**Hand-over after the visit: XY cross table**

The customer sells motion units from a catalogue to small machine builders and labs. They want an XY cross table: two motor-driven slides at right angles under a flat work table, for light milling, drilling and dispensing. They expect to sell about 200 a year.

- Strokes: 250 by 400 mm. Payload: 100 kg, centred. The table always stands level.
- Thrust: 2,000 N at the work face on either axis, with feed up to 125 mm/s. It should last 3,000 hours at both together.
- Work face: at least 200 by 200 mm, with threads for a fixture. Work may overhang it and must clear the motors.
- It is sold without motors, couplings, switches or covers. Buyers fit NEMA 34 motors: 86 mm square, 73 mm pilot, four holes of 5.5 or 6.5 mm on a 69.6 mm square, shaft 37 mm long. Their drives are limited to 3 N m, and they run to 1,500 rpm.
- It bolts down with four M10 screws on 470 by 150 mm.
- Without motors: at most 100 kg, 210 mm high, and 800 by 600 mm including all travel.
- Axes square within 0.03 mm in 250 mm. Travel error up to 0.1 mm in 300 mm is accepted.
- If a limit switch fails, a run to the end of travel at full speed and torque must do no damage.
- It works indoors, with oil and some chips. The buyer's machine encloses and guards it.
- Works cost: at most 2,500 dollars.

The customer has a machine shop with milling, turning, grinding, laser cutting, welding and painting. Around it are the usual suppliers: foundries for iron and aluminium, a forge, plastics and rubber moulders, extruders, heat treaters, and dealers in bar, bearings and drive parts.

# The design

**What the brief asks of each axis**

Each axis must push 2,000 N at 125 mm/s, which is 250 W. The worst guide load comes from a Y thrust at the table's edge with X at its end. That force acts 245 mm to the side of the Y screw and 139 mm above it.

**Stacking the axes**

1. *The 400 mm axis goes below.* On top, its 650 mm bed would overhang a 250 mm saddle by 200 mm at each end, and the lower axis would have to carry the longer bed. With the short axis on top, the overhang is 125 mm.

2. *Bed length is stroke, stage and overtravel.* The stages are 240 mm long and a buffer stands 5 mm beyond each end of the stroke. That gives 250 + 240 + 10 = 500 mm and 400 + 240 + 10 = 650 mm. A limit switch that brakes the axis at 3.1 m/s² stops it in 2.5 mm, before the buffer.

3. *The nut hangs off centre, away from the motor.* The stage can then run over the motor bracket's low body with 2 mm to spare. A nut block in the middle would make each bed about 30 mm longer.

**Guides**

4. *Profile rails, not dovetails.* Dovetails need scraping by hand, which the cost aim doesn't allow, and their wear would spoil the squareness.

5. *Size 25 rails, 202 mm apart, with carriages 150 mm apart.* On the worst carriage, yaw gives 2,000 × 245 / (2 × 150) = 1.63 kN. Pitch gives 0.93 kN and weight about 0.7 kN. The sum, 3.3 kN, compares with a rating of 26.5 kN. Height settles the size: a size 20 carriage is 30 mm high instead of 40. On the same rail seats it would leave 17 mm between screw axis and stage, and the nut's radius is 18 mm.

**Drive within 3 N m**

6. *Ball screw, 5 mm lead.* At 1,500 rpm it gives exactly 125 mm/s. Torque is 2,000 × 5 / (2π × 0.9) = 1.8 N m, or about 2.1 with drag. A 10 mm lead needs 3.5 N m. A trapezoidal screw of 5 mm lead, about 40% efficient, needs 4 N m. Both lose.

7. *20 mm diameter, rolled.* The nut is rated 15.2 kN, so its life is (15.2 / 2)³ = 439 million turns, or 4,900 hours before preload. The longer screw, with a 17.2 mm root and about 567 mm between bearings, whirls near 6,500 rpm even if both ends are taken as hinged. The permitted travel error allows a rolled screw, which costs less than a ground one.

8. *Fixed at the motor end, floating at the far end.* Two 60° bearings, 17 × 40 × 12 and rated 16.6 kN, take thrust both ways. They last 6,350 hours at 2,000 N before preload. A 6002 bearing slides in the far support. If both ends were fixed, a screw 20 K warmer than its bed could press with up to 11 kN.

9. *One bracket holds motor and bearings.* Its motor face stands 30 mm past the bed, which leaves 3 mm between the motor's shaft and the screw's end. The trough for the coupling is 46 mm wide and open upward. M5 threads suit both sizes of motor hole.

**Iron where the rails sit**

10. *Beds are cast iron channels,* 250 mm wide and 41 mm high, with a 16 mm floor. Two solid slabs of that outline would add 38 kg and break the mass limit. The upper bed is stiff enough: half of payload and table, 545 N, acting 99 mm beyond its screws, bends it by about 0.003 mm. Full thrust toward the X motor adds 600 N there, and 73 N m through the motor bracket, which makes it about 0.012 mm.

11. *Saddle 17 mm thick, table 18 mm.* The upper bed then passes 1 mm above the Y motor flange when a buffer gives. The work face stands 2 mm above the X flange and motor, so overhanging work clears them.

**Setting the axes square**

12. *Squareness is set, not machined in.* Holding 0.03 mm in 250 mm through the rails' shoulders, the saddle's ledge and two fitted dowels would be dear. Instead the upper bed turns about one fitted dowel. A second dowel in a 6.6 mm hole allows 2 mrad each way. Four M8 screws on a 126 mm radius, at 21 kN each and 0.12 friction, hold 1,270 N m. A stall of 3.4 kN at the table's edge gives 830 N m.

**When the switch fails**

13. *Polyurethane buffers on steel blocks.* The nut block meets them before any carriage leaves its rail. I estimate the blow at up to 10 kN, still to be tested. The fixed bearings stand 20 kN. A peg under each stop block carries the blow into the bed.

**Making, at 200 a year**

- Beds, saddle, table and brackets: sand cast iron, stress relieved before machining. The two beds share one section and the two stages one plan, so they share fixtures and programs.
- Rail seats and the master shoulder: ground, with a relief groove for the wheel.
- Bearing covers, end supports, stop blocks: milled from C45 flat bar and blackened.
- Nut blocks: milled from continuously cast iron bar, with bore and flange seat in one set-up.
- Spacers: turned from C45, faces ground parallel.
- Nut shims: laser cut from DC01 sheet and ground to suit each slide. They take up the height error between nut and screw.
- Buffers: injection moulded in TPU.
- Bought: rails, carriages, ball screws with machined ends, bearings, lock nuts, circlips, dowels, nipples and screws.
- There are no cables or hoses. The buyer's lead to the X motor must follow the saddle.

**Assembly and service**

1. Press the dowels into the lower bed. Cramp the master rail to its shoulder and screw it down, then set the second rail parallel.
2. Run on the carriages. Fit nipples, stop blocks and buffers.
3. Build the drive on the bench: bearings and cover in the bracket, nut in its block, then spacers, lock nut, far bearing and support.
4. Lower the drive onto its dowels and screw it down.
5. Lay on shim and saddle, with the saddle's ledge against the master carriages. Tighten the nut block with the saddle at the bracket end, where the screw centres it.
6. Fit the upper bed loosely and repeat for X.
7. Swing the upper bed until X is true to a granite square. Two of its screws lie open at each end of the X stroke.

Carriage nipples face outward along the rails. The screws of the Y carriages and Y nut lie under the upper bed, so replacing those parts means lifting off the upper slide.

**Check against the brief**

- Strokes 250 by 400 mm: met.
- Payload 100 kg, centred: met on guide ratings, 3.3 kN with thrust against 26.5 kN.
- 2,000 N at 125 mm/s within 3 N m: met by calculation, at 2.1 N m.
- 3,000 hours: screw 4,900 and bearings 6,350 before preload; to be tested with preload. Over 270 million turns the screw bears a mean 2.35 kN and the bearings 2.57 kN, so the makers' preloads must first be worked in. Guides: met, (26.5 / 3.3)³ × 50 = 25,900 km against 1,350.
- Work face: met, 240 by 250 mm against 200 by 200, with four M6 threads. They lie over the carriages, so fixture screws must not reach through the plate.
- Overhanging work clears the motors: met, by 2 mm, if the X motor's plug doesn't face upward.
- Motor and base fixings: met, with a 73.05 mm register, four M5 on a 69.6 mm square, and four 11 mm holes on 470 by 150 mm.
- Mass: met, about 85 kg of 100.
- Height: met, 189 mm of 210. Swept plan: met, 688 by 538 mm of 800 by 600, over the grease nipples, at the buffers.
- Squareness and travel error: to be tested.
- Run into the end: to be tested. With the buffer squeezed by 5.5 mm, the stage at the motor end stands only 0.5 mm from the flange. At 6 mm they touch, so the squeeze must be worked out before release, and the buffer stiffened if it comes near.
- Oil and chips: to be tested, since the screws lie open. If chips pass the nuts' wipers, the screws need covers.
- Cost: not costed; quotes have to be summed against the 2,500 dollars. Rolled screws, shared sections and the same brackets, supports and nut blocks on both axes serve it.

Weak spots still open: the screws lie open, and the 2 mm gap over the brackets can trap a finger, so the buyer's guard is essential and the manual must demand it. Squareness rests on friction, so a hard crash calls for a new check; if the end-run test shifts it, the upper bed must be pinned after setting. The rails have no side clamps and depend on careful fitting; a screw torque that holds 1.63 kN sideways at each carriage must be set.

design.py (build123d, millimetres) builds the pieces and their assembly, and ends with product, the parts list, where each made piece names the folder of its shop programs. Part 1 of 2:

FILE: design.py
"""XY cross table: two ball screw slides on profile rails, stacked at right angles, 250 x 400 stroke, sold without motors."""
import math

from build123d import *


# In each slide x runs along the bed toward the motor, y across it, and z up from the bed's underside.

# Screws, pins and edges
M4, M5, M6, M8, M10 = 4, 5, 6, 8, 10
PITCH = {M4: 0.7, M5: 0.8, M6: 1, M8: 1.25}
CLEARANCE = {M5: 5.5, M6: 6.6, M8: 9, M10: 11}
COUNTERBORE = {M5: 10, M6: 11, M8: 15, M10: 18}
SINK = {M5: 5, M6: 7, M8: 8.5}
HEAD = {M5: 8.5, M6: 10, M8: 13}  # ISO 4762
KEY = {M5: 4, M6: 5, M8: 6}
PILOT_EXTRA = 3  # a blind hole is drilled so much deeper than its thread
DRILL_POINT = 118
DOWEL_DRILL = 5.8
DOWEL_PRESS = 5.985  # reamed P7 in the piece that keeps the pin: 0.012 to 0.032 tight on m6
DOWEL_SLIP = 6.02  # reamed F7 in the piece that comes off the pin
DOWEL_PRESSED, DOWEL_DEEP = 10, 12  # depths of these two holes
DOWEL_SLOT = 7  # length of the slot, as wide as the slip hole, in which a pin locates one way only
KNOCK_OUT = 5  # for a drift, under a pressed pin
SPIGOT_PLAY = 0.02  # g6 in H7
LEAD_IN = 0.5
MOUTH = 0.3  # the smaller lead-in, of dowel holes, seats and pegs
RELIEF_W, RELIEF_DEEP = 2.6, 1  # the groove at a shoulder's foot, in which the grinding wheel runs out

# Profile rail and carriage, size 25 to ISO 12090
RAIL_W, RAIL_H, RAIL_WAIST = 23, 22, 16.6
RAIL_PITCH, RAIL_HOLE, RAIL_SINK, RAIL_THREAD = 60, 7, 9, 14
GUIDE_H, GUIDE_GAP = 40, 5.5
GUIDE_PLAY = 0.15  # preloaded balls bridge this gap
CARRIAGE_W, CARRIAGE_L, CARRIAGE_STEEL = 48, 84, 58
CARRIAGE_HOLES, CARRIAGE_THREAD = 35, 8
CARRIAGE_DATUM, CARRIAGE_SEAL = 7, 2  # ground strip along each side; end seal
NIPPLE_Z, NIPPLE_THREAD = 30, 7.5
GAUGE = 202  # between the rails
WHEELBASE = 150  # between the carriages of one rail

# Beds
LOWER_L, UPPER_L = 650, 500
BED_W, BED_H = 250, 41
SEAT_Z, PAD_Z, FLOOR_Z = 37, 17, 16
CHANNEL_W, PAD_W = 178, 106
RAIL_FLOAT = 0.5  # the second rail stands clear of its shoulder
SHOULDERS = (-(GAUGE + RAIL_W) / 2, (GAUGE + RAIL_W) / 2 + RAIL_FLOAT)  # the master rail's, which is ground, and the second rail's
BASE_HOLES, BASE_SEAT_Z = (470, 150), 6  # for the buyer's four M10 screws
PIVOT_DOWEL, CLOCKING_DOWEL = (0, 75), (0, -75)  # upper bed to saddle
CLOCKING_HOLE = 6.6  # lets the upper bed swing 2 mrad each way about the pivot, to be set square
AXIS_Z = 50

# Saddle and table
STAGE_L, STAGE_W = 240, 250
SADDLE_T = 17  # carries the upper bed clear over the Y flange while the buffer gives
TABLE_T = 18  # the table is the thicker, so that its work face stands 2 above the X motor and its flange
STAGE_GRIP = 9  # under the screws' heads
LEDGE_L, LEDGE_W, LEDGE_H = WHEELBASE + CARRIAGE_STEEL, 10, 5  # under each stage, for the master carriages' ground strips
LEDGE_Y = (CARRIAGE_W - GAUGE) / 2
STAGE_Z = SEAT_Z + GUIDE_H
SLIDE_H = STAGE_Z + SADDLE_T
WORK_Z = SLIDE_H + STAGE_Z + TABLE_T
BLOCK_AT, BLOCK_HOLES = -35, (30, 75)  # the nut block's screws
Y_AT, X_AT = 7, 3
X_STROKE = 250
Y_STROKE = X_STROKE + LOWER_L - UPPER_L
OVERTRAVEL = 5  # from each end of a stroke to its buffer: a limit switch stops the axis from full feed within 2.5

# Motor bracket, from the bed's end and the screw's axis
FLANGE, FLANGE_T, FLANGE_X = 86, 24, 30
REGISTER_D, REGISTER_DEEP, MOTOR_HOLES, MOTOR_THREAD = 73.05, 6, 69.6, 14  # NEMA 34; M5 passes motor flanges with 5.5 or 6.5 holes
THROAT_D, THROAT_DEEP = 60, 20
BRACKET_L, BRACKET_W, BRACKET_TOP = 80, 58, 25
WINDOW_X, WINDOW_W = -40, 46
FOOT_T, FOOT_SPOT = 18, 2
FOOT_AT, FOOT_HOLES = -40, (30, 72)
CAST_R, CORE_R = 3, 2.5
CENTRE_H = AXIS_Z - PAD_Z
FOOT_DOWELS_AT = -25

# Fixed bearing, along the axis from the bracket's inner face
ANGULAR_BORE, ANGULAR_D, ANGULAR_W = 17, 40, 12  # 760203, 60 degrees, in an H7 seat
ANGULAR_INNER_D = 26.4
BEARING_SEAT, ABUTMENT_D = 28, 33  # the seat's depth, and the bore of the two shoulders that clamp the outer rings
COVER_SQUARE, COVER_T = 50, 8
COVER_GAP, COVER_PLAY = 0.6, 0.1  # the cover bears on the outer rings only, even of the narrowest pair, and closes it to its ground-in preload
COVER_BORE, COVER_RECESS = 25, 2
COVER_HOLES, COVER_THREAD = 36, 10
SPACER_D, SPACER_L, SPACER_BORE = 24, 13, 17.05
LOCK_NUT_D, LOCK_NUT_L, FINE_PITCH = 28, 10, 1  # M17 x 1
BEARING_Z = BEARING_SEAT - 2 * ANGULAR_W
SHOULDER_Z = BEARING_Z - SPACER_L
COVER_SPIGOT = BEARING_Z + COVER_GAP

# Floating bearing
BEARING_BORE, BEARING_D, BEARING_W = 15, 32, 9  # 6002
INNER_RING_D, RING_GAP = 20.4, 0.3

# Ball screw 20 x 5 and its nut, to DIN 69051
SCREW_D, LEAD = 20, 5
TRACK_R, TRACK_DEEP, SCREW_PLAIN = 1.7, 1.4, 23
JOURNAL_L, JOURNAL_THREAD = 62, 13  # h5, with M17 x 1
DRIVE_D, DRIVE_L = 12, 17  # ends 3 short of a NEMA 34 shaft, 37 long
TAIL_D, TAIL_L = 15.01, 13  # m5, for the floating bearing
CLIP_GROOVE_W = 1.1  # DIN 471
NUT_D, NUT_L, NUT_FLANGE_D, NUT_FLANGE_T, NUT_FLATS, NUT_PCD = 36, 51, 58, 10, 44, 47
NUT_ANGLES, NUT_OIL_ANGLE, NUT_OIL_R = (0, 45, 135, 180, 225, 315), 202.5, 28.5

# Nut block, from the face on which the nut's flange seats
NUT_AT = -16  # from the stage's middle
BLOCK_L, BLOCK_W, BLOCK_BELOW, BLOCK_THREAD = 46, 60, 31, 12
WING_W, WING_T = 92, 16
WING_OUT, WING_GAP = 8, 61  # the wings reach on past the seat, on both sides of the nut's flange
LIP_L, LIP_T = 17, 8.5  # reaches under the nut's flat and past its screw heads to meet the buffer
SHIM_T, SHIM_R = 2, 2
BLOCK_TOP = STAGE_Z - SHIM_T - AXIS_Z

# End support
SUPPORT_AT = 18  # from the bed's far end
SUPPORT_T, SUPPORT_W, SUPPORT_TOP = 16, 44, 20
SUPPORT_FOOT_W, SUPPORT_FOOT_T, SUPPORT_HOLES = 72, 10, 57
SUPPORT_DOWELS = [(0, -15), (0, 15)]  # the first in a hole, the second in a slot
TAIL_AT = 23  # the screw's far shoulder, from the bed's far end

# Stops
STOP_L, STOP_W, STOP_H, STOP_HOLES = 16, 54, 17, 38
PEG_D, PEG_L, PEG_DEEP, PEG_PLAY = 11, 5, 5.5, 0.1  # takes a blow into the bed before the screws' shanks bear
BUFFER_T, BUFFER_W, BUFFER_H, BUFFER_R = 14, 50, 16, 2
BUFFER_HOLES, BUFFER_BORE, BUFFER_SINK_D, BUFFER_THREAD = 20, 5.5, 10, 10
BUFFER_NIP = 0.4  # the heads squeeze so much when the screws' shoulders seat on the block
BUFFER_CORE, BUFFER_CORE_PITCH, BUFFER_CORE_DEEP = (9, 4), 19.5, 9
BUFFER_Z = STOP_H - BUFFER_H / 2
RUN_OUT = (UPPER_L - X_STROKE) / 2 - OVERTRAVEL  # from a bed's end to the stage's middle when it meets the buffer
MOTOR_PAD = RUN_OUT - (NUT_AT + LIP_L)  # each pad ends under its buffer's face
FAR_PAD = RUN_OUT + (NUT_AT - BLOCK_L)
STOP_BACK = BUFFER_T + STOP_L / 2  # from there to the stop block's middle

# Set screw with brass tip
SET_SCREW_BRASS_D = 4  # thread, major diameter
SET_SCREW_BRASS_L = 5  # length with the tip
SET_SCREW_BRASS_PITCH = 0.7  # thread pitch, coarse
SET_SCREW_BRASS_KEY = 2  # hexagon socket, across flats
SET_SCREW_BRASS_SOCKET = 1.5  # socket depth
SET_SCREW_BRASS_TIP = 1.9  # tip diameter
SET_SCREW_BRASS_OUT = 0.9  # how far the tip stands out
SET_SCREW_BRASS_IN = 1  # how deep the tip sits in the screw

# Circlip DIN 471
EXTERNAL_CIRCLIP_T = 1  # ring thickness
EXTERNAL_CIRCLIP_LUG = 3.6  # height of the lugs, across the ring
EXTERNAL_CIRCLIP_B = 2.2  # ring's width opposite the gap
EXTERNAL_CIRCLIP_HOLE = 1.7  # plier holes
EXTERNAL_CIRCLIP_WIDE = 3.4  # width of a lug, along the ring
EXTERNAL_CIRCLIP_GROOVE = 14.3  # groove diameter
EXTERNAL_CIRCLIP_GAP = 3.3  # gap between the lugs, fitted

# Grease nipple DIN 71412 A
GREASE_NIPPLE_D = 6  # thread, major diameter
GREASE_NIPPLE_DEEP = 5.5  # length of the thread
GREASE_NIPPLE_AF = 7  # hexagon, across flats
GREASE_NIPPLE_BODY = 3  # height of the hexagon
GREASE_NIPPLE_ANGLE = 0  # the head's lean from the thread's axis
GREASE_NIPPLE_Z = 3  # height at which the head's axis leaves the thread's
GREASE_NIPPLE_OUT = 0  # along the head's axis to its foot
GREASE_NIPPLE_HEAD = 6.5  # diameter of the head's bead, which the coupler grips

# Grease nipple DIN 71412 C
ELBOW_D = 6  # thread, major diameter
ELBOW_DEEP = 5.5  # length of the thread
ELBOW_AF = 9  # hexagon, across flats
ELBOW_BODY = 12.5  # height of the hexagon
ELBOW_ANGLE = 90  # the head's lean from the thread's axis
ELBOW_Z = 8.0  # height at which the head's axis leaves the thread's
ELBOW_OUT = 4.5  # along the head's axis to its foot
ELBOW_HEAD = 6.5  # diameter of the head's bead, which the coupler grips

# Shoulder screw
SHOULDER_SCREW_D = 5  # shoulder diameter, h8
SHOULDER_SCREW_L = 4  # shoulder length, +0.25 / 0
SHOULDER_SCREW_M = 4  # thread, major diameter
SHOULDER_SCREW_PITCH = 0.7  # thread pitch
SHOULDER_SCREW_B = 8  # thread length below the shoulder, neck included
SHOULDER_SCREW_NECK = 3  # neck diameter between thread and shoulder
SHOULDER_SCREW_NECKW = 2  # neck length, without thread
SHOULDER_SCREW_RELIEF = 1  # grinding relief under the head, where the shoulder doesn't guide
SHOULDER_SCREW_HEAD = 9  # head diameter
SHOULDER_SCREW_K = 4  # head height
SHOULDER_SCREW_HEX = 2.5  # hexagon socket, across flats
SHOULDER_SCREW_SOCKET = 2  # socket depth

# Dowel pin ISO 8734
HARDENED_DOWEL_PIN_D = 6  # diameter, m6
HARDENED_DOWEL_PIN_L = 20  # length over all
HARDENED_DOWEL_PIN_C = 1.2  # length of the lead chamfer, 15 degrees

LOW = (Align.CENTER, Align.CENTER, Align.MIN)
HIGH = (Align.CENTER, Align.CENTER, Align.MAX)


def grid(dx, dy, nx=2, ny=2, x=0):
    return [(x + dx * (i - (nx - 1) / 2), dy * (j - (ny - 1) / 2)) for j in range(ny) for i in range(nx)]


def shifted(points, dx):
    return [(x + dx, y) for x, y in points]


def polar(r, angle):
    return r * math.cos(math.radians(angle)), r * math.sin(math.radians(angle))


# Hole patterns that two pieces share
CARRIAGES = grid(WHEELBASE, GAUGE)
CARRIAGE_SCREWS = [(x + u, y + v) for x, y in CARRIAGES for u, v in grid(CARRIAGE_HOLES, CARRIAGE_HOLES)]
BED_SCREWS = grid(GAUGE, WHEELBASE)
SADDLE_DOWELS = [(-y, x) for x, y in (PIVOT_DOWEL, CLOCKING_DOWEL)]
BLOCK_SCREWS = grid(*BLOCK_HOLES, x=BLOCK_AT - NUT_AT)
BLOCK_DOWELS = [(BLOCK_AT - NUT_AT, -BLOCK_HOLES[1] / 2)]
BRACKET_SCREWS = grid(*FOOT_HOLES, nx=3, x=FOOT_AT)
BRACKET_DOWELS = grid(0, FOOT_HOLES[1], nx=1, x=FOOT_DOWELS_AT)  # the first in a hole, the second in a slot
MOTOR_SCREWS = grid(MOTOR_HOLES, MOTOR_HOLES)
COVER_SCREWS = grid(COVER_HOLES, COVER_HOLES)
NUT_SCREWS = [polar(NUT_PCD / 2, angle) for angle in NUT_ANGLES]
SUPPORT_SCREWS = grid(0, SUPPORT_HOLES, nx=1)
STOP_SCREWS = grid(0, STOP_HOLES, nx=1)
BUFFER_SCREWS = grid(BUFFER_HOLES, 0, ny=1)
NUT_OIL = Rot(0, 0, NUT_OIL_ANGLE) * Pos(NUT_OIL_R, 0, NUT_FLANGE_T / 2) * Rot(0, 90, 0)
SET_SCREW = Pos(0, ANGULAR_BORE / 2, LOCK_NUT_L / 2) * Rot(-90, 0, 0)


def rail_screws(length, rails=2):
    return grid(RAIL_PITCH, GAUGE, length // RAIL_PITCH + 1, rails)


def pad_pegs(length):
    return [(FAR_PAD - STOP_BACK - length / 2, 0), (length / 2 - MOTOR_PAD + STOP_BACK, 0)]


def pad_screws(length):
    stops = [at for x, y in pad_pegs(length) for at in shifted(STOP_SCREWS, x)]
    return shifted(SUPPORT_SCREWS, SUPPORT_AT - length / 2) + stops + shifted(BRACKET_SCREWS, length / 2)


def pad_dowels(length):
    return shifted(SUPPORT_DOWELS, SUPPORT_AT - length / 2) + shifted(BRACKET_DOWELS, length / 2)


def screw_length(length):
    """From shoulder to shoulder, in a bed of that length."""
    return length - TAIL_AT - (BRACKET_L - SHOULDER_Z)


def point_length(d):
    return d / 2 / math.tan(math.radians(DRILL_POINT / 2))


def blind_hole(d, deep, pilot, extra, mouth=0):
    """What a tapped or reamed blind hole takes away: its size to the depth, then the drilled hole with its point."""
    rim = [(d / 2 + mouth, 0), (d / 2, -mouth)] if mouth else [(d / 2, 0)]
    with BuildPart() as hole:
        with BuildSketch(Plane.XZ):
            Polygon((0, 0), *rim, (d / 2, -deep), (pilot / 2, -deep), (pilot / 2, -deep - extra), (0, -deep - extra - point_length(pilot)), align=None)
        revolve(axis=Axis.Z)
    return hole.part


def tapped_hole(d, deep, mouth=0):
    return blind_hole(d, deep, d - PITCH[d], PILOT_EXTRA, mouth)


def dowel_hole():
    return blind_hole(DOWEL_SLIP, DOWEL_DEEP, DOWEL_DRILL, 1, MOUTH)


def dowel_slot():
    """The slip hole, milled out to a slot along y."""
    drilled = dowel_hole()
    with BuildPart() as slot:
        add(drilled)
        with BuildSketch():
            SlotOverall(DOWEL_SLOT, DOWEL_SLIP, rotation=90)
        extrude(amount=-DOWEL_DEEP)
        with BuildSketch():
            SlotOverall(DOWEL_SLOT + 2 * MOUTH, DOWEL_SLIP + 2 * MOUTH, rotation=90)
        extrude(amount=-MOUTH, taper=45)
    return slot.part


def dowel_seat(plate):
    """The tight hole with a floor that stops the pin, and the drift's way on through the plate."""
    with BuildPart() as seat:
        add(blind_hole(DOWEL_PRESS, DOWEL_PRESSED, DOWEL_DRILL, 1, MOUTH))
        Cylinder(KNOCK_OUT / 2, plate, align=HIGH)
    return seat.part


# Made pieces

def bed(length):
    """The channel that both beds share: rail seats with shoulders, and a pad at each end for the drive."""
    tapping, seat = tapped_hole(M6, RAIL_THREAD), dowel_seat(PAD_Z)
    with BuildPart() as channel:
        Box(length, BED_W, BED_H, align=LOW)
        with Locations((0, 0, FLOOR_Z)):
            Box(length, CHANNEL_W, BED_H, align=LOW, mode=Mode.SUBTRACT)
        with Locations((0, sum(SHOULDERS) / 2, SEAT_Z)):
            Box(length, SHOULDERS[1] - SHOULDERS[0], BED_H, align=LOW, mode=Mode.SUBTRACT)
        with Locations((0, SHOULDERS[0] + RELIEF_W / 2, SEAT_Z), (0, SHOULDERS[1] - RELIEF_W / 2, SEAT_Z)):
            Box(length, RELIEF_W, RELIEF_DEEP, align=HIGH, mode=Mode.SUBTRACT)
        with BuildSketch(Plane.XY.offset(FLOOR_Z)):
            with Locations(((FAR_PAD - length) / 2, 0)):
                Rectangle(FAR_PAD, PAD_W)
            with Locations(((length - MOTOR_PAD) / 2, 0)):
                Rectangle(MOTOR_PAD, PAD_W)
        extrude(amount=PAD_Z - FLOOR_Z)
        with Locations((0, 0, SEAT_Z)), Locations(*rail_screws(length)):
            add(tapping, mode=Mode.SUBTRACT)
        with Locations((0, 0, PAD_Z)):
            with Locations(*pad_screws(length)):
                Hole(M6 / 2)
            with Locations(*pad_pegs(length)):
                Hole(PEG_D / 2, PEG_DEEP)
            with Locations(*pad_dowels(length)):
                add(seat, mode=Mode.SUBTRACT)
    return channel.part


def make_lower_bed():
    with BuildPart() as lower:
        add(bed(LOWER_L))
        with Locations((0, 0, FLOOR_Z)), Locations(*grid(*BASE_HOLES)):
            CounterBoreHole(CLEARANCE[M10] / 2, COUNTERBORE[M10] / 2, FLOOR_Z - BASE_SEAT_Z)
    return lower.part


def make_upper_bed():
    with BuildPart() as upper:
        add(bed(UPPER_L))
        with Locations((0, 0, FLOOR_Z)), Locations(*BED_SCREWS):  # two lie open at each end of the table's stroke
            CounterBoreHole(CLEARANCE[M8] / 2, COUNTERBORE[M8] / 2, SINK[M8])
        for at, d in ((PIVOT_DOWEL, DOWEL_SLIP), (CLOCKING_DOWEL, CLOCKING_HOLE)):
            with Locations(at), Locations(Rot(180, 0, 0)):
                CounterSinkHole(d / 2, d / 2 + MOUTH, counter_sink_angle=90)
    return upper.part


def stage(thick, fixing):
    """The plate that saddle and table share, with a tapped hole over each carriage for what it carries."""
    seat = dowel_seat(thick)
    with BuildPart() as plate:
        Box(STAGE_L, STAGE_W, thick, align=LOW)
        chamfer(plate.edges().group_by(Axis.Z)[-1], LEAD_IN)
        with Locations((0, LEDGE_Y + LEDGE_W / 2, 0)):
            Box(LEDGE_L, LEDGE_W, LEDGE_H, align=HIGH)
        chamfer(plate.edges().group_by(Axis.Z)[0], LEAD_IN)
        with BuildSketch():
            with Locations((0, LEDGE_Y - RELIEF_W / 2)):
                SlotCenterToCenter(LEDGE_L + 2 * RELIEF_W, RELIEF_W)
        extrude(amount=RELIEF_DEEP, mode=Mode.SUBTRACT)
        with Locations((0, 0, thick)):
            with Locations(*CARRIAGE_SCREWS, *shifted(BLOCK_SCREWS, NUT_AT)):
                CounterBoreHole(CLEARANCE[M6] / 2, COUNTERBORE[M6] / 2, thick - STAGE_GRIP)
            with Locations(*CARRIAGES):
                Hole(fixing / 2)
        with Locations(*shifted(BLOCK_DOWELS, NUT_AT)), Locations(Rot(180, 0, 0)):
            add(seat, mode=Mode.SUBTRACT)
    return plate.part


def make_table():
    return stage(TABLE_T, M6)


def make_saddle():
    seat = dowel_seat(SADDLE_T)
    with BuildPart() as saddle:
        add(stage(SADDLE_T, M8))
        with Locations((0, 0, SADDLE_T)), Locations(*SADDLE_DOWELS):
            add(seat, mode=Mode.SUBTRACT)
    return saddle.part


def coupling_room(top):
    """The cored trough behind the flange, open upward, in which coupling and lock nut are reached."""
    back = FLANGE_X - FLANGE_T
    with BuildPart() as room:
        with BuildSketch(Plane.YZ.offset(WINDOW_X)):
            Circle(WINDOW_W / 2)
            Rectangle(WINDOW_W, top, align=(Align.CENTER, Align.MIN))
        extrude(amount=back - WINDOW_X)
        fillet(room.faces().sort_by(Axis.X)[0].edges().sort_by(Axis.Z)[:-1], CORE_R)
        with BuildSketch(Plane.YZ.offset(back)):
            Circle(WINDOW_W / 2)
        extrude(amount=FLANGE_T)
    return room.part


def bracket_body():
    """Body, feet and flange, with their cast fillets."""
    back, foot = FLANGE_X - FLANGE_T, FOOT_T - CENTRE_H
    with BuildPart() as body:
        with BuildSketch(Plane.YZ.offset(-BRACKET_L)):
            with Locations((0, -CENTRE_H)):
                Rectangle(BRACKET_W, CENTRE_H + BRACKET_TOP, align=(Align.CENTER, Align.MIN))
                Rectangle(FLANGE, FOOT_T, align=(Align.CENTER, Align.MIN))
        extrude(amount=BRACKET_L + back)
        with BuildSketch(Plane.YZ.offset(back)):
            Rectangle(FLANGE, FLANGE)
        extrude(amount=FLANGE_T)
        corners = [at for y in (-BRACKET_W / 2, BRACKET_W / 2) for at in ((FOOT_AT, y, foot), (back, y, 0))]
        fillet([body.edges().sort_by_distance(at)[0] for at in corners], CAST_R)
    return body.part


def make_motor_bracket():
    motor_tapping, cover_tapping = tapped_hole(M5, MOTOR_THREAD, LEAD_IN), tapped_hole(M5, COVER_THREAD)
    locators = dowel_hole(), dowel_slot()
    with BuildPart() as bracket:
        add(bracket_body())
        add(coupling_room(BRACKET_TOP), mode=Mode.SUBTRACT)
        with Locations(Plane.YZ.offset(FLANGE_X)):
            CounterBoreHole(THROAT_D / 2, REGISTER_D / 2, REGISTER_DEEP, THROAT_DEEP)
            with Locations(*MOTOR_SCREWS):
                add(motor_tapping, mode=Mode.SUBTRACT)
        chamfer(bracket.faces().sort_by(Axis.X)[-1].edges().filter_by(GeomType.CIRCLE).sort_by(SortBy.RADIUS)[-1], LEAD_IN)
        with Locations(Plane.ZY.offset(BRACKET_L)):
            CounterSinkHole(ANGULAR_D / 2, ANGULAR_D / 2 + LEAD_IN, BEARING_SEAT, 90)
            Hole(ABUTMENT_D / 2, BRACKET_L)
            with Locations(*COVER_SCREWS):
                add(cover_tapping, mode=Mode.SUBTRACT)
        with Locations((0, 0, FOOT_T + CAST_R - CENTRE_H)), Locations(*BRACKET_SCREWS):
            CounterBoreHole(CLEARANCE[M6] / 2, COUNTERBORE[M6] / 2, CAST_R + FOOT_SPOT)
        for at, locator in zip(BRACKET_DOWELS, locators):
            with Locations((*at, -CENTRE_H)), Locations(Rot(180, 0, 0)):
                add(locator, mode=Mode.SUBTRACT)
                Hole(DOWEL_DRILL / 2)
    return bracket.part


def make_bearing_cover():
    """The square plate hangs below z = 0; the spigot above it presses on the outer rings."""
    with BuildPart() as cover:
        Box(COVER_SQUARE, COVER_SQUARE, COVER_T, align=HIGH)
        Cylinder((ANGULAR_D - COVER_PLAY) / 2, COVER_SPIGOT, align=LOW)
        chamfer(cover.edges().sort_by(Axis.Z)[-1], MOUTH)
        with Locations((0, 0, COVER_SPIGOT)):
            CounterBoreHole(COVER_BORE / 2, ABUTMENT_D / 2, COVER_RECESS)
        with Locations((0, 0, -COVER_T)), Locations(Rot(180, 0, 0)), Locations(*COVER_SCREWS):
            CounterBoreHole(CLEARANCE[M5] / 2, COUNTERBORE[M5] / 2, SINK[M5])
    return cover.part


def make_spacer():
    """One on each side of the inner rings; the lock nut draws all four against the screw's shoulder."""
    with BuildPart() as spacer:
        Cylinder(SPACER_D / 2, SPACER_L, align=LOW)
        chamfer(spacer.edges().filter_by(GeomType.CIRCLE), LEAD_IN)
        Hole(SPACER_BORE / 2)
    return spacer.part


def make_end_support():
    locators = dowel_hole(), dowel_slot()
    with BuildPart() as support:
        with BuildSketch(Plane.YZ):
            with Locations((0, -CENTRE_H)):
                Rectangle(SUPPORT_W, CENTRE_H + SUPPORT_TOP, align=(Align.CENTER, Align.MIN))
                Rectangle(SUPPORT_FOOT_W, SUPPORT_FOOT_T, align=(Align.CENTER, Align.MIN))
            Circle(BEARING_D / 2, mode=Mode.SUBTRACT)  # H7 right through: the bearing floats as the screw warms
        extrude(amount=SUPPORT_T / 2, both=True)
        chamfer(support.edges().filter_by(GeomType.CIRCLE), LEAD_IN)
        with Locations(*SUPPORT_SCREWS):
            Hole(CLEARANCE[M6] / 2)
        for at, locator in zip(SUPPORT_DOWELS, locators):
            with Locations((*at, -CENTRE_H)), Locations(Rot(180, 0, 0)):
                add(locator, mode=Mode.SUBTRACT)
    return support.part


def make_nut_block():
    """The stage's dowel takes the thrust in a slot, so that the block finds the screw's axis sideways."""
    tapping, slot = tapped_hole(M6, BLOCK_THREAD), dowel_slot()
    with BuildPart() as block:
        with BuildSketch(Plane.YZ):
            with Locations((0, BLOCK_TOP)):
                Rectangle(BLOCK_W, BLOCK_TOP + BLOCK_BELOW, align=(Align.CENTER, Align.MAX))
                Rectangle(WING_W, WING_T, align=(Align.CENTER, Align.MAX))
        extrude(amount=-BLOCK_L)
        with Locations((WING_OUT / 2, 0, BLOCK_TOP)):
            Box(WING_OUT, WING_W, WING_T, align=HIGH)
            Box(WING_OUT, WING_GAP, WING_T, align=HIGH, mode=Mode.SUBTRACT)
        with Locations(Plane.YZ):
            CounterSinkHole(NUT_D / 2, NUT_D / 2 + LEAD_IN, counter_sink_angle=90)
            with Locations(*NUT_SCREWS):
                add(tapping, mode=Mode.SUBTRACT)
        with Locations((LIP_L / 2, 0, -BLOCK_BELOW)):
            Box(LIP_L, BLOCK_W, LIP_T, align=LOW)
        with Locations((0, 0, BLOCK_TOP)):
            with Locations(*BLOCK_SCREWS):
                Hole(M6 / 2)
            with Locations(*BLOCK_DOWELS):
                add(slot, mode=Mode.SUBTRACT)
                Hole(DOWEL_DRILL / 2)
    return block.part


def make_nut_shim():
    with BuildPart() as shim:
        with BuildSketch():
            with Locations((WING_OUT, 0)):
                RectangleRounded(BLOCK_L + WING_OUT, WING_W, SHIM_R, align=(Align.MAX, Align.CENTER))
            with Locations(*BLOCK_SCREWS, *BLOCK_DOWELS):
                Circle(CLEARANCE[M6] / 2, mode=Mode.SUBTRACT)
        extrude(amount=SHIM_T)
    return shim.part


def make_stop_block():
    tapping = tapped_hole(M4, BUFFER_THREAD)
    with BuildPart() as stop:
        Box(STOP_L, STOP_W, STOP_H, align=LOW)
        Cylinder((PEG_D - PEG_PLAY) / 2, PEG_L, align=HIGH)
        chamfer(stop.edges().sort_by(Axis.Z)[0], MOUTH)
        with Locations((0, 0, STOP_H)), Locations(*STOP_SCREWS):
            CounterBoreHole(CLEARANCE[M6] / 2, COUNTERBORE[M6] / 2, SINK[M6])
        with Locations((STOP_L / 2, 0, BUFFER_Z)), Locations(Plane.YZ), Locations(*BUFFER_SCREWS):
            add(tapping, mode=Mode.SUBTRACT)
    return stop.part


def make_buffer():
    """It can give 6 mm before the nut block meets the screw heads; the carriages' loaded balls are then still 10 from the rails' ends."""
    with BuildPart() as buffer:
        with BuildSketch():
            RectangleRounded(BUFFER_W, BUFFER_H, BUFFER_R)
        extrude(amount=BUFFER_T, taper=1)
        with Locations((0, 0, BUFFER_T)), Locations(*BUFFER_SCREWS):
            CounterBoreHole(BUFFER_BORE / 2, BUFFER_SINK_D / 2, BUFFER_T - SHOULDER_SCREW_L - BUFFER_NIP)
        with BuildSketch():  # cored from the back, for thinner walls and room to bulge
            with GridLocations(BUFFER_CORE_PITCH, 0, 3, 1):
                SlotOverall(*BUFFER_CORE, rotation=90)
        extrude(amount=BUFFER_CORE_DEEP, taper=2, mode=Mode.SUBTRACT)
    return buffer.part


# Bought pieces

def rail_bar(length, play=0):
    w, n, h = RAIL_W / 2 + play, RAIL_WAIST / 2 + play, RAIL_H
    with BuildPart() as bar:
        with BuildSketch(Plane.YZ):
            Polygon((0, -play), (w, -play), (w, h * 0.3), (n, h * 0.43), (n, h * 0.6), (w, h * 0.73), (w, h * 0.92 + play),
                    (w - h * 0.08, h + play), (0, h + play), align=None)
            mirror(about=Plane.YZ)
        extrude(amount=length / 2, both=True)
    return bar.part


def make_rail(length):
    with BuildPart() as rail:
        add(rail_bar(length))
        with Locations((0, 0, RAIL_H)), Locations(*rail_screws(length, rails=1)):
            CounterBoreHole(RAIL_HOLE / 2, COUNTERBORE[M6] / 2, RAIL_SINK)
    return rail.part


def make_carriage():
    high = GUIDE_H - GUIDE_GAP
    with BuildPart() as carriage:
        with Locations((0, 0, GUIDE_H)):
            Box(CARRIAGE_STEEL, CARRIAGE_W, CARRIAGE_DATUM, align=HIGH)
        chamfer(carriage.edges().filter_by(Axis.X).group_by(Axis.Z)[-1], LEAD_IN)
        with Locations((0, 0, GUIDE_GAP)):
            Box(CARRIAGE_STEEL, CARRIAGE_W - 1, high - 1, align=LOW)
            Box(CARRIAGE_L - 2 * CARRIAGE_SEAL, CARRIAGE_W - 2, high - 1.5, align=LOW)  # end caps, in which the balls turn
            Box(CARRIAGE_L, CARRIAGE_W - 3, high - 2.5, align=LOW)  # end seals
        with Locations(Plane.YZ.offset(CARRIAGE_L / 2), Plane.YZ.offset(-CARRIAGE_L / 2)), Locations((0, RAIL_H)):
            with GridLocations(CARRIAGE_HOLES, 0, 2, 1):  # heads of the seals' screws
                Cylinder(2.5, 3)
        add(rail_bar(CARRIAGE_L, GUIDE_PLAY), mode=Mode.SUBTRACT)
        with Locations((0, 0, GUIDE_H)), GridLocations(CARRIAGE_HOLES, CARRIAGE_HOLES, 2, 2):
            Hole(M6 / 2, CARRIAGE_THREAD)
        with Locations(Plane.YZ.offset(CARRIAGE_L / 2)), Locations((0, NIPPLE_Z)):
            Hole(M6 / 2, NIPPLE_THREAD)
    return carriage.part


def ball_track():
    """One turn of the screw's right-hand groove."""
    r = SCREW_D / 2 - TRACK_DEEP + TRACK_R
    with BuildPart() as turn:
        with BuildLine():
            Helix(LEAD, LEAD, r)
        with BuildSketch(Plane.XZ):
            with Locations((r, 0)):
                Circle(TRACK_R)
        sweep(is_frenet=True)
    return turn.part


def make_ball_screw(length):
    """The shoulder for the fixed bearing lies on z = 0, the drive end above it and the thread below."""
    track = ball_track()
    with BuildPart() as screw:
        Cylinder(SCREW_D / 2, length, align=HIGH)
        chamfer(screw.edges().filter_by(GeomType.CIRCLE).sort_by(Axis.Z)[-1], MOUTH)
        Cylinder(TAIL_D / 2, length + TAIL_L, align=HIGH)
        Cylinder(ANGULAR_BORE / 2, JOURNAL_L, align=LOW)
        chamfer(screw.edges().filter_by(GeomType.CIRCLE).sort_by(Axis.Z)[-1], LEAD_IN)
        Cylinder(DRIVE_D / 2, JOURNAL_L + DRIVE_L, align=LOW)  # h7, for a clamping coupling
        ends = screw.edges().filter_by(GeomType.CIRCLE).sort_by(Axis.Z)
        chamfer([ends[0], ends[-1]], LEAD_IN)
        with BuildSketch(Plane.XY.offset(-length - BEARING_W)):
            Circle(BEARING_BORE)
            Circle(EXTERNAL_CIRCLIP_GROOVE / 2, mode=Mode.SUBTRACT)
        extrude(amount=-CLIP_GROOVE_W, mode=Mode.SUBTRACT)
        turns = [Pos(0, 0, (k - 0.5) * LEAD - length) * Rot(0, 0, 90) for k in range((length - SCREW_PLAIN) // LEAD)]
        for alternate in (turns[::2], turns[1::2]):
            with Locations(*alternate):
                add(track, mode=Mode.SUBTRACT)
    return screw.part


def make_ball_nut():
    """The flange stands on z = 0, the g6 body hangs below it."""
    with BuildPart() as nut:
        with BuildSketch():
            Circle(NUT_FLANGE_D / 2)
            Rectangle(NUT_FLANGE_D, NUT_FLATS, mode=Mode.INTERSECT)
            with Locations(*NUT_SCREWS):
                Circle(CLEARANCE[M6] / 2, mode=Mode.SUBTRACT)
        extrude(amount=NUT_FLANGE_T)
        Cylinder((NUT_D - SPIGOT_PLAY) / 2, NUT_L - NUT_FLANGE_T, align=HIGH)
        chamfer(nut.edges().filter_by(GeomType.CIRCLE).sort_by(Axis.Z)[0], 0.8)
        Hole(SCREW_D / 2)
        with Locations((0, 0, NUT_FLANGE_T), (0, 0, NUT_FLANGE_T - NUT_L)):  # seats of the wipers
            Cylinder((SCREW_D + NUT_D) / 4, 2, mode=Mode.SUBTRACT)
        with Locations(NUT_OIL):
            Box(NUT_FLANGE_T, NUT_FLANGE_D, NUT_FLANGE_T, align=LOW, mode=Mode.SUBTRACT)  # the nipple's seat
            Hole(M6 / 2, NIPPLE_THREAD)
            Hole(1.5, NUT_OIL_R)
    return nut.part


def make_inner_ring(bore, d, wide):
    with BuildPart() as ring:
        Cylinder(d / 2, wide, align=LOW)
        Hole(bore / 2)
    return ring.part


def make_outer_ring(inner_ring, d, wide):
    with BuildPart() as ring:
        Cylinder(d / 2, wide, align=LOW)
        chamfer(ring.edges().filter_by(GeomType.CIRCLE), MOUTH)
        Hole(inner_ring / 2 + RING_GAP)
    return ring.part


def make_angular_outer_ring():
    with BuildPart() as ring:
        add(make_outer_ring(ANGULAR_INNER_D, ANGULAR_D, ANGULAR_W))
        with Locations((0, 0, 0), (0, 0, ANGULAR_W)):  # the seals stand back from the faces
            Hole(ABUTMENT_D / 2, 0.5)
    return ring.part


def make_lock_nut():
    with BuildPart() as nut:
        Cylinder(LOCK_NUT_D / 2, LOCK_NUT_L, align=LOW)
        chamfer(nut.edges().filter_by(GeomType.CIRCLE), 1)
        Hole(ANGULAR_BORE / 2)
        with PolarLocations(LOCK_NUT_D / 2, 4, start_angle=45):  # for a pegged socket, through the flange
            Box(4, 4, LOCK_NUT_L, align=LOW, mode=Mode.SUBTRACT)
        with Locations(SET_SCREW):
            Cylinder(SET_SCREW_BRASS_D / 2, LOCK_NUT_D - ANGULAR_BORE, mode=Mode.SUBTRACT)
    return nut.part


def make_set_screw_brass_screw():
    up = (Align.CENTER, Align.CENTER, Align.MIN)
    with BuildPart() as screw:
        with Locations((0, 0, SET_SCREW_BRASS_OUT)):
            Cylinder(SET_SCREW_BRASS_D / 2, SET_SCREW_BRASS_L - SET_SCREW_BRASS_OUT, align=up)
        chamfer(screw.edges().filter_by(GeomType.CIRCLE), 0.6 * SET_SCREW_BRASS_PITCH)
        with Locations((0, 0, SET_SCREW_BRASS_OUT)):
            Cylinder(SET_SCREW_BRASS_TIP / 2, SET_SCREW_BRASS_IN, align=up, mode=Mode.SUBTRACT)
        with BuildSketch(Plane.XY.offset(SET_SCREW_BRASS_L)):
            RegularPolygon(SET_SCREW_BRASS_KEY / 2, 6, major_radius=False)
        extrude(amount=-SET_SCREW_BRASS_SOCKET, mode=Mode.SUBTRACT)
    return screw.part


def make_set_screw_brass_tip():
    with BuildPart() as tip:
        Cylinder(SET_SCREW_BRASS_TIP / 2, SET_SCREW_BRASS_OUT + SET_SCREW_BRASS_IN, align=(Align.CENTER, Align.CENTER, Align.MIN))
        chamfer(tip.edges().sort_by(Axis.Z)[0], 0.08 * SET_SCREW_BRASS_TIP)
    return tip.part


def make_external_circlip_ring():
    inner = EXTERNAL_CIRCLIP_GROOVE / 2  # it sits on the groove's floor
    across = EXTERNAL_CIRCLIP_GAP / 2 + EXTERNAL_CIRCLIP_WIDE / 2  # from the middle to a plier hole
    with BuildPart() as ring:
        with BuildSketch() as flat:
            with Locations((0, 0.2 * EXTERNAL_CIRCLIP_B)):
                Circle(inner + 0.8 * EXTERNAL_CIRCLIP_B)  # off centre: the ring thins towards its lugs
            with Locations((-across, -0.6 * inner), (across, -0.6 * inner)):
                Rectangle(EXTERNAL_CIRCLIP_WIDE, inner + EXTERNAL_CIRCLIP_LUG, align=(Align.CENTER, Align.MAX))
            Circle(inner + EXTERNAL_CIRCLIP_LUG, mode=Mode.INTERSECT)
            Circle(inner, mode=Mode.SUBTRACT)
            Rectangle(EXTERNAL_CIRCLIP_GAP, inner + 2 * EXTERNAL_CIRCLIP_LUG, align=(Align.CENTER, Align.MAX), mode=Mode.SUBTRACT)
            fillet(flat.vertices(), 0.15 * EXTERNAL_CIRCLIP_B)
            down = math.sqrt((inner + EXTERNAL_CIRCLIP_LUG - EXTERNAL_CIRCLIP_HOLE) ** 2 - across**2)
            with Locations((-across, -down), (across, -down)):
                Circle(EXTERNAL_CIRCLIP_HOLE / 2, mode=Mode.SUBTRACT)  # for the pliers
        extrude(amount=EXTERNAL_CIRCLIP_T)
    return ring.part


def make_grease_nipple_nipple():
    lean = math.radians(GREASE_NIPPLE_ANGLE)
    along = (math.sin(lean), 0, math.cos(lean))
    with BuildPart() as nipple:
        Cylinder(GREASE_NIPPLE_D / 2, GREASE_NIPPLE_DEEP, align=(Align.CENTER, Align.CENTER, Align.MAX))
        chamfer(nipple.edges().group_by(Axis.Z)[0], 0.6)
        with BuildSketch():
            RegularPolygon(GREASE_NIPPLE_AF / 2, 6, major_radius=False, rotation=30)  # a flat faces +x
        extrude(amount=GREASE_NIPPLE_BODY)
        with BuildSketch(Plane(origin=(0, 0, GREASE_NIPPLE_Z), x_dir=(along[2], 0, -along[0]), z_dir=(0, -1, 0))):  # half the head
            f = GREASE_NIPPLE_OUT
            Polygon((0, 0), (3, 0), (3, f), (2.45, f + 1.4), (2.45, f + 2.8), (GREASE_NIPPLE_HEAD / 2, f + 3.8), (GREASE_NIPPLE_HEAD / 2, f + 4.9), (1.6, f + 7.5), (0, f + 7.5), align=None)
        revolve(axis=Axis((0, 0, GREASE_NIPPLE_Z), along))
        with Locations(Plane(origin=(0, 0, GREASE_NIPPLE_Z), x_dir=(along[2], 0, -along[0]), z_dir=along).offset(GREASE_NIPPLE_OUT + 7.5)):
            Cylinder(1, 1, mode=Mode.SUBTRACT)
            with Locations((0, 0, -0.9)):
                Sphere(0.9)  # the ball that closes it
        with Locations((0, 0, -GREASE_NIPPLE_DEEP)):
            Cylinder(1.25, GREASE_NIPPLE_DEEP + GREASE_NIPPLE_Z, align=(Align.CENTER, Align.CENTER, Align.MIN), mode=Mode.SUBTRACT)
    return nipple.part


def make_elbow_nipple():
    lean = math.radians(ELBOW_ANGLE)
    along = (math.sin(lean), 0, math.cos(lean))
    with BuildPart() as nipple:
        Cylinder(ELBOW_D / 2, ELBOW_DEEP, align=(Align.CENTER, Align.CENTER, Align.MAX))
        chamfer(nipple.edges().group_by(Axis.Z)[0], 0.6)
        with BuildSketch():
            RegularPolygon(ELBOW_AF / 2, 6, major_radius=False, rotation=30)  # a flat faces +x
        extrude(amount=ELBOW_BODY)
        with BuildSketch(Plane(origin=(0, 0, ELBOW_Z), x_dir=(along[2], 0, -along[0]), z_dir=(0, -1, 0))):  # half the head
            f = ELBOW_OUT
            Polygon((0, 0), (3, 0), (3, f), (2.45, f + 1.4), (2.45, f + 2.8), (ELBOW_HEAD / 2, f + 3.8), (ELBOW_HEAD / 2, f + 4.9), (1.6, f + 7.5), (0, f + 7.5), align=None)
        revolve(axis=Axis((0, 0, ELBOW_Z), along))
        with Locations(Plane(origin=(0, 0, ELBOW_Z), x_dir=(along[2], 0, -along[0]), z_dir=along).offset(ELBOW_OUT + 7.5)):
            Cylinder(1, 1, mode=Mode.SUBTRACT)
            with Locations((0, 0, -0.9)):
                Sphere(0.9)  # the ball that closes it
        with Locations((0, 0, -ELBOW_DEEP)):
            Cylinder(1.25, ELBOW_DEEP + ELBOW_Z, align=(Align.CENTER, Align.CENTER, Align.MIN), mode=Mode.SUBTRACT)
    return nipple.part


def make_shoulder_screw_screw():
    down = (Align.CENTER, Align.CENTER, Align.MAX)
    with BuildPart() as screw:
        with Locations((0, 0, SHOULDER_SCREW_L + SHOULDER_SCREW_K)):
            Cylinder(SHOULDER_SCREW_HEAD / 2, SHOULDER_SCREW_K, align=down)
        chamfer(screw.edges().group_by(Axis.Z)[-1], 0.04 * SHOULDER_SCREW_HEAD)
        with BuildSketch(Plane.XY.offset(SHOULDER_SCREW_L + SHOULDER_SCREW_K)):
            RegularPolygon(SHOULDER_SCREW_HEX / 2, 6, major_radius=False)
        extrude(amount=-SHOULDER_SCREW_SOCKET, mode=Mode.SUBTRACT)
        with Locations((0, 0, SHOULDER_SCREW_L)):
            Cylinder(0.47 * SHOULDER_SCREW_D, SHOULDER_SCREW_RELIEF, align=down)
        with Locations((0, 0, SHOULDER_SCREW_L - SHOULDER_SCREW_RELIEF)):
            Cylinder(SHOULDER_SCREW_D / 2, SHOULDER_SCREW_L - SHOULDER_SCREW_RELIEF, align=down)  # the ground shoulder
        chamfer(screw.edges().group_by(Axis.Z)[0], 0.03 * SHOULDER_SCREW_D)
        Cylinder(SHOULDER_SCREW_NECK / 2, SHOULDER_SCREW_NECKW, align=down)
        with Locations((0, 0, -SHOULDER_SCREW_NECKW)):
            Cylinder(SHOULDER_SCREW_M / 2, SHOULDER_SCREW_B - SHOULDER_SCREW_NECKW, align=down)  # the thread, at its major diameter
        chamfer(screw.edges().group_by(Axis.Z)[0], 0.6 * SHOULDER_SCREW_PITCH)
    return screw.part


def make_hardened_dowel_pin_pin():
    with BuildPart() as pin:
        with Locations((0, 0, HARDENED_DOWEL_PIN_C)):
            Cylinder(HARDENED_DOWEL_PIN_D / 2, HARDENED_DOWEL_PIN_L - HARDENED_DOWEL_PIN_C, align=(Align.CENTER, Align.CENTER, Align.MIN))
        fillet(pin.edges().sort_by(Axis.Z)[-1], 0.08 * HARDENED_DOWEL_PIN_D)  # the end that is struck
        Cone(HARDENED_DOWEL_PIN_D / 2 - HARDENED_DOWEL_PIN_C * math.tan(math.radians(15)), HARDENED_DOWEL_PIN_D / 2, HARDENED_DOWEL_PIN_C, align=(Align.CENTER, Align.CENTER, Align.MIN))  # the lead
    return pin.part


def make_cap_screw(d, length):
    with BuildPart() as screw:
        Cylinder(HEAD[d] / 2, d, align=LOW)
        Cylinder(d / 2, length, align=HIGH)
        ends = screw.edges().filter_by(GeomType.CIRCLE).sort_by(Axis.Z)
        chamfer([ends[0], ends[-1]], LEAD_IN)
        with BuildSketch(Plane.XY.offset(d)):
            RegularPolygon(KEY[d] / 2, 6, major_radius=False)
        extrude(amount=-0.55 * d, mode=Mode.SUBTRACT)
    return screw.part


if __name__ == "__main__":
    # Each list of places has the lower slide (Y) first, then the upper (X).
    along = Plane.YZ.location  # turns a round piece's z toward the motor
    about = Rot(0, 0, 180)
    over = Rot(180, 0, 0)
    pressed_in = Pos(0, 0, -DOWEL_PRESSED)
    lengths = (LOWER_L, UPPER_L)
    beds = [Rot(0, 0, -90), Pos(0, Y_AT, SLIDE_H)]
    stages = [beds[0] * Pos(-Y_AT, 0, 0), beds[1] * Pos(X_AT, 0, 0)]
    brackets = [place * Pos(length / 2, 0, AXIS_Z) for place, length in zip(beds, lengths)]
    supports = [place * Pos(SUPPORT_AT - length / 2, 0, AXIS_Z) for place, length in zip(beds, lengths)]
    bores = [place * Pos(-BRACKET_L, 0, 0) * along for place in brackets]
    covers = [place * Pos(0, 0, -COVER_GAP) for place in bores]
    tails = [place * Pos(TAIL_AT - SUPPORT_AT - BEARING_W, 0, 0) * along for place in supports]
    blocks = [place * Pos(NUT_AT, 0, AXIS_Z) for place in stages]
    stops = [place * turn * Pos(pad - STOP_BACK - length / 2, 0, PAD_Z)
             for place, length in zip(beds, lengths) for turn, pad in ((Location(), FAR_PAD), (about, MOTOR_PAD))]
    buffers = [place * Pos(STOP_L / 2, 0, BUFFER_Z) * along for place in stops]
    carriages = [place * Pos(x, y, SEAT_Z) * (about if x < 0 else Location()) for place in stages for x, y in CARRIAGES]
    pairs = [place * Pos(0, 0, BEARING_Z + k * ANGULAR_W) for place in bores for k in (0, 1)]
    lock_nuts = [place * Pos(0, 0, BEARING_SEAT + SPACER_L) for place in bores]

    def pattern(places, points, z):
        return [place * Pos(x, y, z) for place in places for x, y in points]

    bracket, cover, spacer = make_motor_bracket(), make_bearing_cover(), make_spacer()
    support, block, shim, stop, buffer = make_end_support(), make_nut_block(), make_nut_shim(), make_stop_block(), make_buffer()
    y_rail, x_rail, carriage, ball_nut = make_rail(LOWER_L), make_rail(UPPER_L), make_carriage(), make_ball_nut()
    inner, outer = make_inner_ring(BEARING_BORE, INNER_RING_D, BEARING_W), make_outer_ring(INNER_RING_D, BEARING_D, BEARING_W)
    angular_inner, angular_outer = make_inner_ring(ANGULAR_BORE, ANGULAR_INNER_D, ANGULAR_W), make_angular_outer_ring()
    lock_nut, set_screw, brass_tip = make_lock_nut(), make_set_screw_brass_screw(), make_set_screw_brass_tip()
    circlip, nipple, dowel = make_external_circlip_ring(), make_grease_nipple_nipple(), make_hardened_dowel_pin_pin()
    elbow, shoulder_screw, m8x20 = make_elbow_nipple(), make_shoulder_screw_screw(), make_cap_screw(M8, 20)
    m5x12, m6x16, m6x20, m6x25 = make_cap_screw(M5, 12), make_cap_screw(M6, 16), make_cap_screw(M6, 20), make_cap_screw(M6, 25)

    assembly = Compound(children=[
        beds[0] * make_lower_bed(),  # Lower bed-1
        stages[0] * Pos(0, 0, STAGE_Z) * make_saddle(),  # Saddle-1
        beds[1] * make_upper_bed(),  # Upper bed-1
        stages[1] * Pos(0, 0, STAGE_Z) * make_table(),  # Table-1
        *[place * bracket for place in brackets],  # Motor bracket
        *[place * cover for place in covers],  # Bearing cover
        *[place * Pos(0, 0, z) * spacer for place in bores for z in (SHOULDER_Z, BEARING_SEAT)],  # Spacer
        *[place * support for place in supports],  # End support
        *[place * block for place in blocks],  # Nut block
        *[place * Pos(0, 0, BLOCK_TOP) * shim for place in blocks],  # Nut shim
        *[place * stop for place in stops],  # Stop block
        *[place * buffer for place in buffers],  # Buffer
        *[place * y_rail for place in pattern(beds[:1], grid(0, GAUGE, nx=1), SEAT_Z)],  # Y rail
        *[place * x_rail for place in pattern(beds[1:], grid(0, GAUGE, nx=1), SEAT_Z)],  # X rail
        *[place * carriage for place in carriages[:4]],  # Y carriage
        *[place * carriage for place in carriages[4:]],  # X carriage
        bores[0] * Pos(0, 0, SHOULDER_Z) * make_ball_screw(screw_length(LOWER_L)),  # Y ball screw-1
        bores[1] * Pos(0, 0, SHOULDER_Z) * make_ball_screw(screw_length(UPPER_L)),  # X ball screw-1
        blocks[0] * along * ball_nut,  # Y ball nut-1
        blocks[1] * along * ball_nut,  # X ball nut-1
        *[place * angular_inner for place in pairs],  # Angular bearing inner ring
        *[place * angular_outer for place in pairs],  # Angular bearing outer ring
        *[place * inner for place in tails],  # Floating bearing inner ring
        *[place * outer for place in tails],  # Floating bearing outer ring
        *[place * over * circlip for place in tails],  # Circlip
        *[place * lock_nut for place in lock_nuts],  # Lock nut
        *[place * SET_SCREW * set_screw for place in lock_nuts],  # Set screw
        *[place * SET_SCREW * brass_tip for place in lock_nuts],  # Set screw tip
        *[place * Pos(CARRIAGE_L / 2, 0, NIPPLE_Z) * along * nipple for place in carriages],  # Carriage nipple
        *[place * along * NUT_OIL * about * elbow for place in blocks],  # Nut nipple
        *[place * pressed_in * dowel for base, length in zip(beds, lengths) for place in pattern([base], pad_dowels(length), PAD_Z)],  # Bed dowel
        *[place * over * pressed_in * dowel for place in pattern(blocks, BLOCK_DOWELS, BLOCK_TOP + SHIM_T)],  # Block dowel
        *[place * pressed_in * dowel for place in pattern(stages[:1], SADDLE_DOWELS, SLIDE_H)],  # Saddle dowel
        *[place * m6x25 for place in pattern(beds[:1], rail_screws(LOWER_L), SEAT_Z + RAIL_H - RAIL_SINK)],  # Y rail screw
        *[place * m6x25 for place in pattern(beds[1:], rail_screws(UPPER_L), SEAT_Z + RAIL_H - RAIL_SINK)],  # X rail screw
        *[place * m6x16 for place in pattern(stages, CARRIAGE_SCREWS, STAGE_Z + STAGE_GRIP)],  # Carriage screw
        *[place * m6x25 for place in pattern(stages, shifted(BLOCK_SCREWS, NUT_AT), STAGE_Z + STAGE_GRIP)],  # Block screw
        *[place * m6x20 for place in pattern([b * along for b in blocks], NUT_SCREWS, NUT_FLANGE_T)],  # Flange screw
        *[place * m6x25 for place in pattern(brackets, BRACKET_SCREWS, FOOT_T - FOOT_SPOT - CENTRE_H)],  # Bracket screw
        *[place * m5x12 for place in pattern([c * over for c in covers], COVER_SCREWS, COVER_T - SINK[M5])],  # Cover screw
        *[place * m6x20 for place in pattern(supports, SUPPORT_SCREWS, SUPPORT_FOOT_T - CENTRE_H)],  # Support screw
        *[place * m6x20 for place in pattern(stops, STOP_SCREWS, STOP_H - SINK[M6])],  # Stop block screw
        *[place * shoulder_screw for place in pattern(buffers, BUFFER_SCREWS, 0)],  # Buffer screw
        *[place * m8x20 for place in pattern(beds[1:], BED_SCREWS, FLOOR_Z - SINK[M8])],  # Bed screw
    ])

    def made(folder, material, finish, *threads):
        return {"folder": folder, "material": material, "finish": finish, **({"threads": threads} if threads else {})}

    def bought(name, material, finish, grams, *threads):
        return {"bought": name, "material": material, "finish": finish, "grams": grams, **({"threads": threads} if threads else {})}

    def thread(male, d, pitch, start, end):
        return {"male": male, "d": d, "pitch": pitch, "from": start, "to": end}

    def axial(male, d, pitch, start, end):
        return thread(male, d, pitch, [0, 0, start], [0, 0, end])

    def guide_and_screw(axis, length):
        """The bought units whose length is cut to suit the bed."""
        span = screw_length(length)
        guide = f"profile rail and carriage 25, standard, {length} long, 26.5 kN"
        screw = f"ball screw and nut 20 x 5, thread {span - SCREW_PLAIN} long, 15.2 kN, ends machined to drawing"
        seats = [thread(False, M6, PITCH[M6], [x, y, GUIDE_H], [x, y, GUIDE_H - CARRIAGE_THREAD]) for x, y in grid(CARRIAGE_HOLES, CARRIAGE_HOLES)]
        port = thread(False, M6, PITCH[M6], [CARRIAGE_L / 2, 0, NIPPLE_Z], [CARRIAGE_L / 2 - NIPPLE_THREAD, 0, NIPPLE_Z])
        oil = thread(False, M6, PITCH[M6], *[[*polar(r, NUT_OIL_ANGLE), NUT_FLANGE_T / 2] for r in (NUT_OIL_R, NUT_OIL_R - NIPPLE_THREAD)])
        return {
            f"{axis} rail": bought(guide, "bearing steel", "bright steel", round(3.21 * length)),
            f"{axis} carriage": bought(guide, "bearing steel", "blackened steel", 510, *seats, port),
            f"{axis} ball screw": bought(screw, "bearing steel", "bright steel", round(2.25 * span + 135), axial(True, SCREW_D, LEAD, -SCREW_PLAIN, -span),
                                         axial(True, ANGULAR_BORE, FINE_PITCH, JOURNAL_L, JOURNAL_L - JOURNAL_THREAD)),
            f"{axis} ball nut": bought(screw, "bearing steel", "grey steel", 338, axial(False, SCREW_D, LEAD, NUT_FLANGE_T - 1, NUT_FLANGE_T - NUT_L + 1), oil),
        }

    def copies(name, count, k=0):
        """The k-th run of so many copies."""
        return [f"{name}-{k * count + n + 1}" for n in range(count)]

    def fixed_parts(k, axis):
        counts = {"Motor bracket": 1, "Bearing cover": 1, "Cover screw": 4, "End support": 1, "Stop block": 2, "Buffer": 2,
                  "Angular bearing outer ring": 2, "Floating bearing outer ring": 1, "Bed dowel": 4, "Bracket screw": 6,
                  "Support screw": 2, "Stop block screw": 4, "Buffer screw": 4}
        return [*copies(f"{axis} rail", 2), *copies(f"{axis} rail screw", len(rail_screws(lengths[k]))), *runs(counts, k)]

    def turning_parts(k, axis):
        counts = {"Spacer": 2, "Angular bearing inner ring": 2, "Floating bearing inner ring": 1, "Circlip": 1, "Lock nut": 1, "Set screw": 1, "Set screw tip": 1}
        return [f"{axis} ball screw-1", *runs(counts, k)]

    def sliding_parts(k, axis):
        counts = {"Nut block": 1, "Nut shim": 1, "Carriage nipple": 4, "Nut nipple": 1, "Block dowel": 1, "Carriage screw": 16, "Block screw": 4, "Flange screw": 6}
        return [*copies(f"{axis} carriage", 4), f"{axis} ball nut-1", *runs(counts, k)]

    def runs(counts, k):
        return [copy for name, count in counts.items() for copy in copies(name, count, k)]

    def slide_joins(k, axis, base, plate):
        n = k + 1
        fits = [(pin, base) for pin in copies("Bed dowel", 4, k)] + [(f"Block dowel-{n}", plate)]
        fits += [(f"Floating bearing inner ring-{n}", f"{axis} ball screw-1")]
        return [[a, b, "press"] for a, b in fits] + [[f"Circlip-{n}", f"{axis} ball screw-1", "snap"]]  # the circlip is spread with pliers

    def put(what, way=None, travel=40):
        return {"put": [what] if isinstance(what, str) else what, **({"from": list(way), "travel": travel} if way else {})}

    UP, DOWN = (0, 0, 1), (0, 0, -1)

    def slide_steps(k, axis, plate, *on_the_bench):
        """One slide, from its bare bed to its stage."""
        n, length = k + 1, lengths[k]
        motor = tuple(round(v) for v in beds[k].x_axis.direction)
        far = tuple(-v for v in motor)
        oil = tuple((blocks[k] * along * NUT_OIL).z_axis.direction)
        spacers = copies("Spacer", 2, k)
        runners, nipples = copies(f"{axis} carriage", 4), copies("Carriage nipple", 4, k)
        rings = zip(copies("Angular bearing inner ring", 2, k), copies("Angular bearing outer ring", 2, k))
        ends = ((2 * k + 1, motor), (2 * k + 2, far))
        return [
            put(copies("Bed dowel", 4, k), UP),
            put(copies(f"{axis} rail", 2), UP),
            put(copies(f"{axis} rail screw", len(rail_screws(length))), UP),
            put(runners[::2], far, length / 2),
            put(runners[1::2], motor, length / 2),
            put(nipples[::2], far),
            put(nipples[1::2], motor),
            *[{"group": f"stop {i}", "steps": [put(f"Stop block-{i}"), put(f"Buffer-{i}", way), put(copies("Buffer screw", 2, i - 1), way)]} for i, way in ends],
            *[put(f"@stop {i}", UP) for i, way in ends],
            put(copies("Stop block screw", 4, k), UP),
            {"group": f"{axis} fixed bearing", "steps": [
                put(f"Motor bracket-{n}"),
                *[put(list(bearing), far) for bearing in reversed(list(rings))],
                put(f"Bearing cover-{n}", far),
                put(copies("Cover screw", 4, k), far)]},
            {"group": f"{axis} drive", "steps": [
                put([f"{axis} ball screw-1", f"{axis} ball nut-1"]),
                put(f"Nut nipple-{n}", oil),  # turned until its head looks along the screw, toward the motor
                put(f"Nut block-{n}", far, length),
                put(copies("Flange screw", 6, k), motor),
                put(spacers[0], motor, 100),
                put(f"@{axis} fixed bearing", motor, 100),
                put(spacers[1], motor, 100),
                put(f"Lock nut-{n}", motor, 100),
                put([f"Set screw-{n}", f"Set screw tip-{n}"], UP),
                put([f"Floating bearing inner ring-{n}", f"Floating bearing outer ring-{n}"], far),
                put(f"Circlip-{n}", far),
                put(f"End support-{n}", far)]},
            put(f"@{axis} drive", UP, 100),
            put(copies("Bracket screw", 6, k) + copies("Support screw", 2, k), UP, 100),
            put(f"Nut shim-{n}", UP),
            {"group": f"{axis} stage", "steps": [put(plate), put(f"Block dowel-{n}", DOWN), *on_the_bench]},
            put(f"@{axis} stage", UP),
            put(copies("Carriage screw", 16, k) + copies("Block screw", 4, k), UP),
        ]

    PAINT, BLACK = "#dcdce4 paint", "blackened steel"
    angular_bearing = "angular contact ball bearing 760203-2RS, 17 x 40 x 12, 60 degrees, sealed, axial 16.6 kN, static 20 kN, matched for face-to-face pairs"
    tipped_screw = "set screw with brass tip M4 x 5, socket 2"
    dowel_pin = bought("hardened dowel pin 6 m6 x 20, steel, ISO 8734", "hardened steel, 60 HRC", "ground steel", 4.44)
    y_ends, x_ends = [-Y_STROKE / 2 - Y_AT, Y_STROKE / 2 - Y_AT], [-X_STROKE / 2 - X_AT, X_STROKE / 2 - X_AT]
    y_range, x_range = ([low - OVERTRAVEL, high + OVERTRAVEL] for low, high in (y_ends, x_ends))
    PAYLOAD, THRUST, FEED = 100, 2000, 125  # kg, N (2.1 N m with the drag), and mm/s (1500 rpm)
    # At this limit a stall gives 3.4 kN, and a run into a buffer at full feed up to 10; each fixed bearing bears 20.
    MOTOR_TORQUE = 3000  # N mm, to set in the buyer's drive
    tour = [(0, 0), (x_ends[0], 0), (0, y_ends[0]), (x_ends[1], 0), (0, y_ends[1]), (0, 0)]

    # Two bare axes: motors, couplings, switches and cables are the buyer's, so there are no drives and no electrics.
    # The screws lie open and the stages pass close over the brackets' bodies: the buyer's machine must guard them.
    product = {
        "name": "XY cross table",
        "yearly": 200,
        "pieces": {
            # The castings are HT250, stress relieved by the foundry; "bright steel" on them is bare, oiled iron
            # Paint is kept off the beds' undersides, rail seats, shoulders and pads, and off the brackets' soles, end faces and bores
            "Lower bed": made("lower_bed", "cast iron", PAINT),
            "Upper bed": made("upper_bed", "cast iron", PAINT),
            "Saddle": made("saddle", "cast iron", "bright steel"),
            "Table": made("table", "cast iron", "bright steel"),
            "Motor bracket": {**made("motor_bracket", "cast iron", PAINT), "inside": "bright steel"},  # the cored trough is painted too
            "Bearing cover": made("bearing_cover", "steel C45", BLACK),
            "Spacer": made("spacer", "steel C45", "ground steel"),
            "End support": made("end_support", "steel C45", BLACK),
            "Nut block": made("nut_block", "cast iron", BLACK),  # blackened iron
            "Nut shim": made("nut_shim", "steel DC01", "ground steel"),  # ground to suit each slide, about 2 thick
            "Stop block": made("stop_block", "steel C45", BLACK),
            "Buffer": made("buffer", "TPU", "#ebe8e0 plastic"),  # oil-resistant, 50 Shore D
            **guide_and_screw("Y", LOWER_L),
            **guide_and_screw("X", UPPER_L),
            "Angular bearing inner ring": bought(angular_bearing, "bearing steel", "ground steel", 25),
            "Angular bearing outer ring": bought(angular_bearing, "bearing steel", "ground steel", 50),
            "Floating bearing inner ring": {"bought": "BEARING 6002"},
            "Floating bearing outer ring": {"bought": "BEARING 6002"},  # 6002-2RS, sealed and greased for life
            "Circlip": bought("shaft circlip DIN 471 15 x 1, groove 14.3 x 1.1", "spring steel", "blackened spring steel", 0.718),
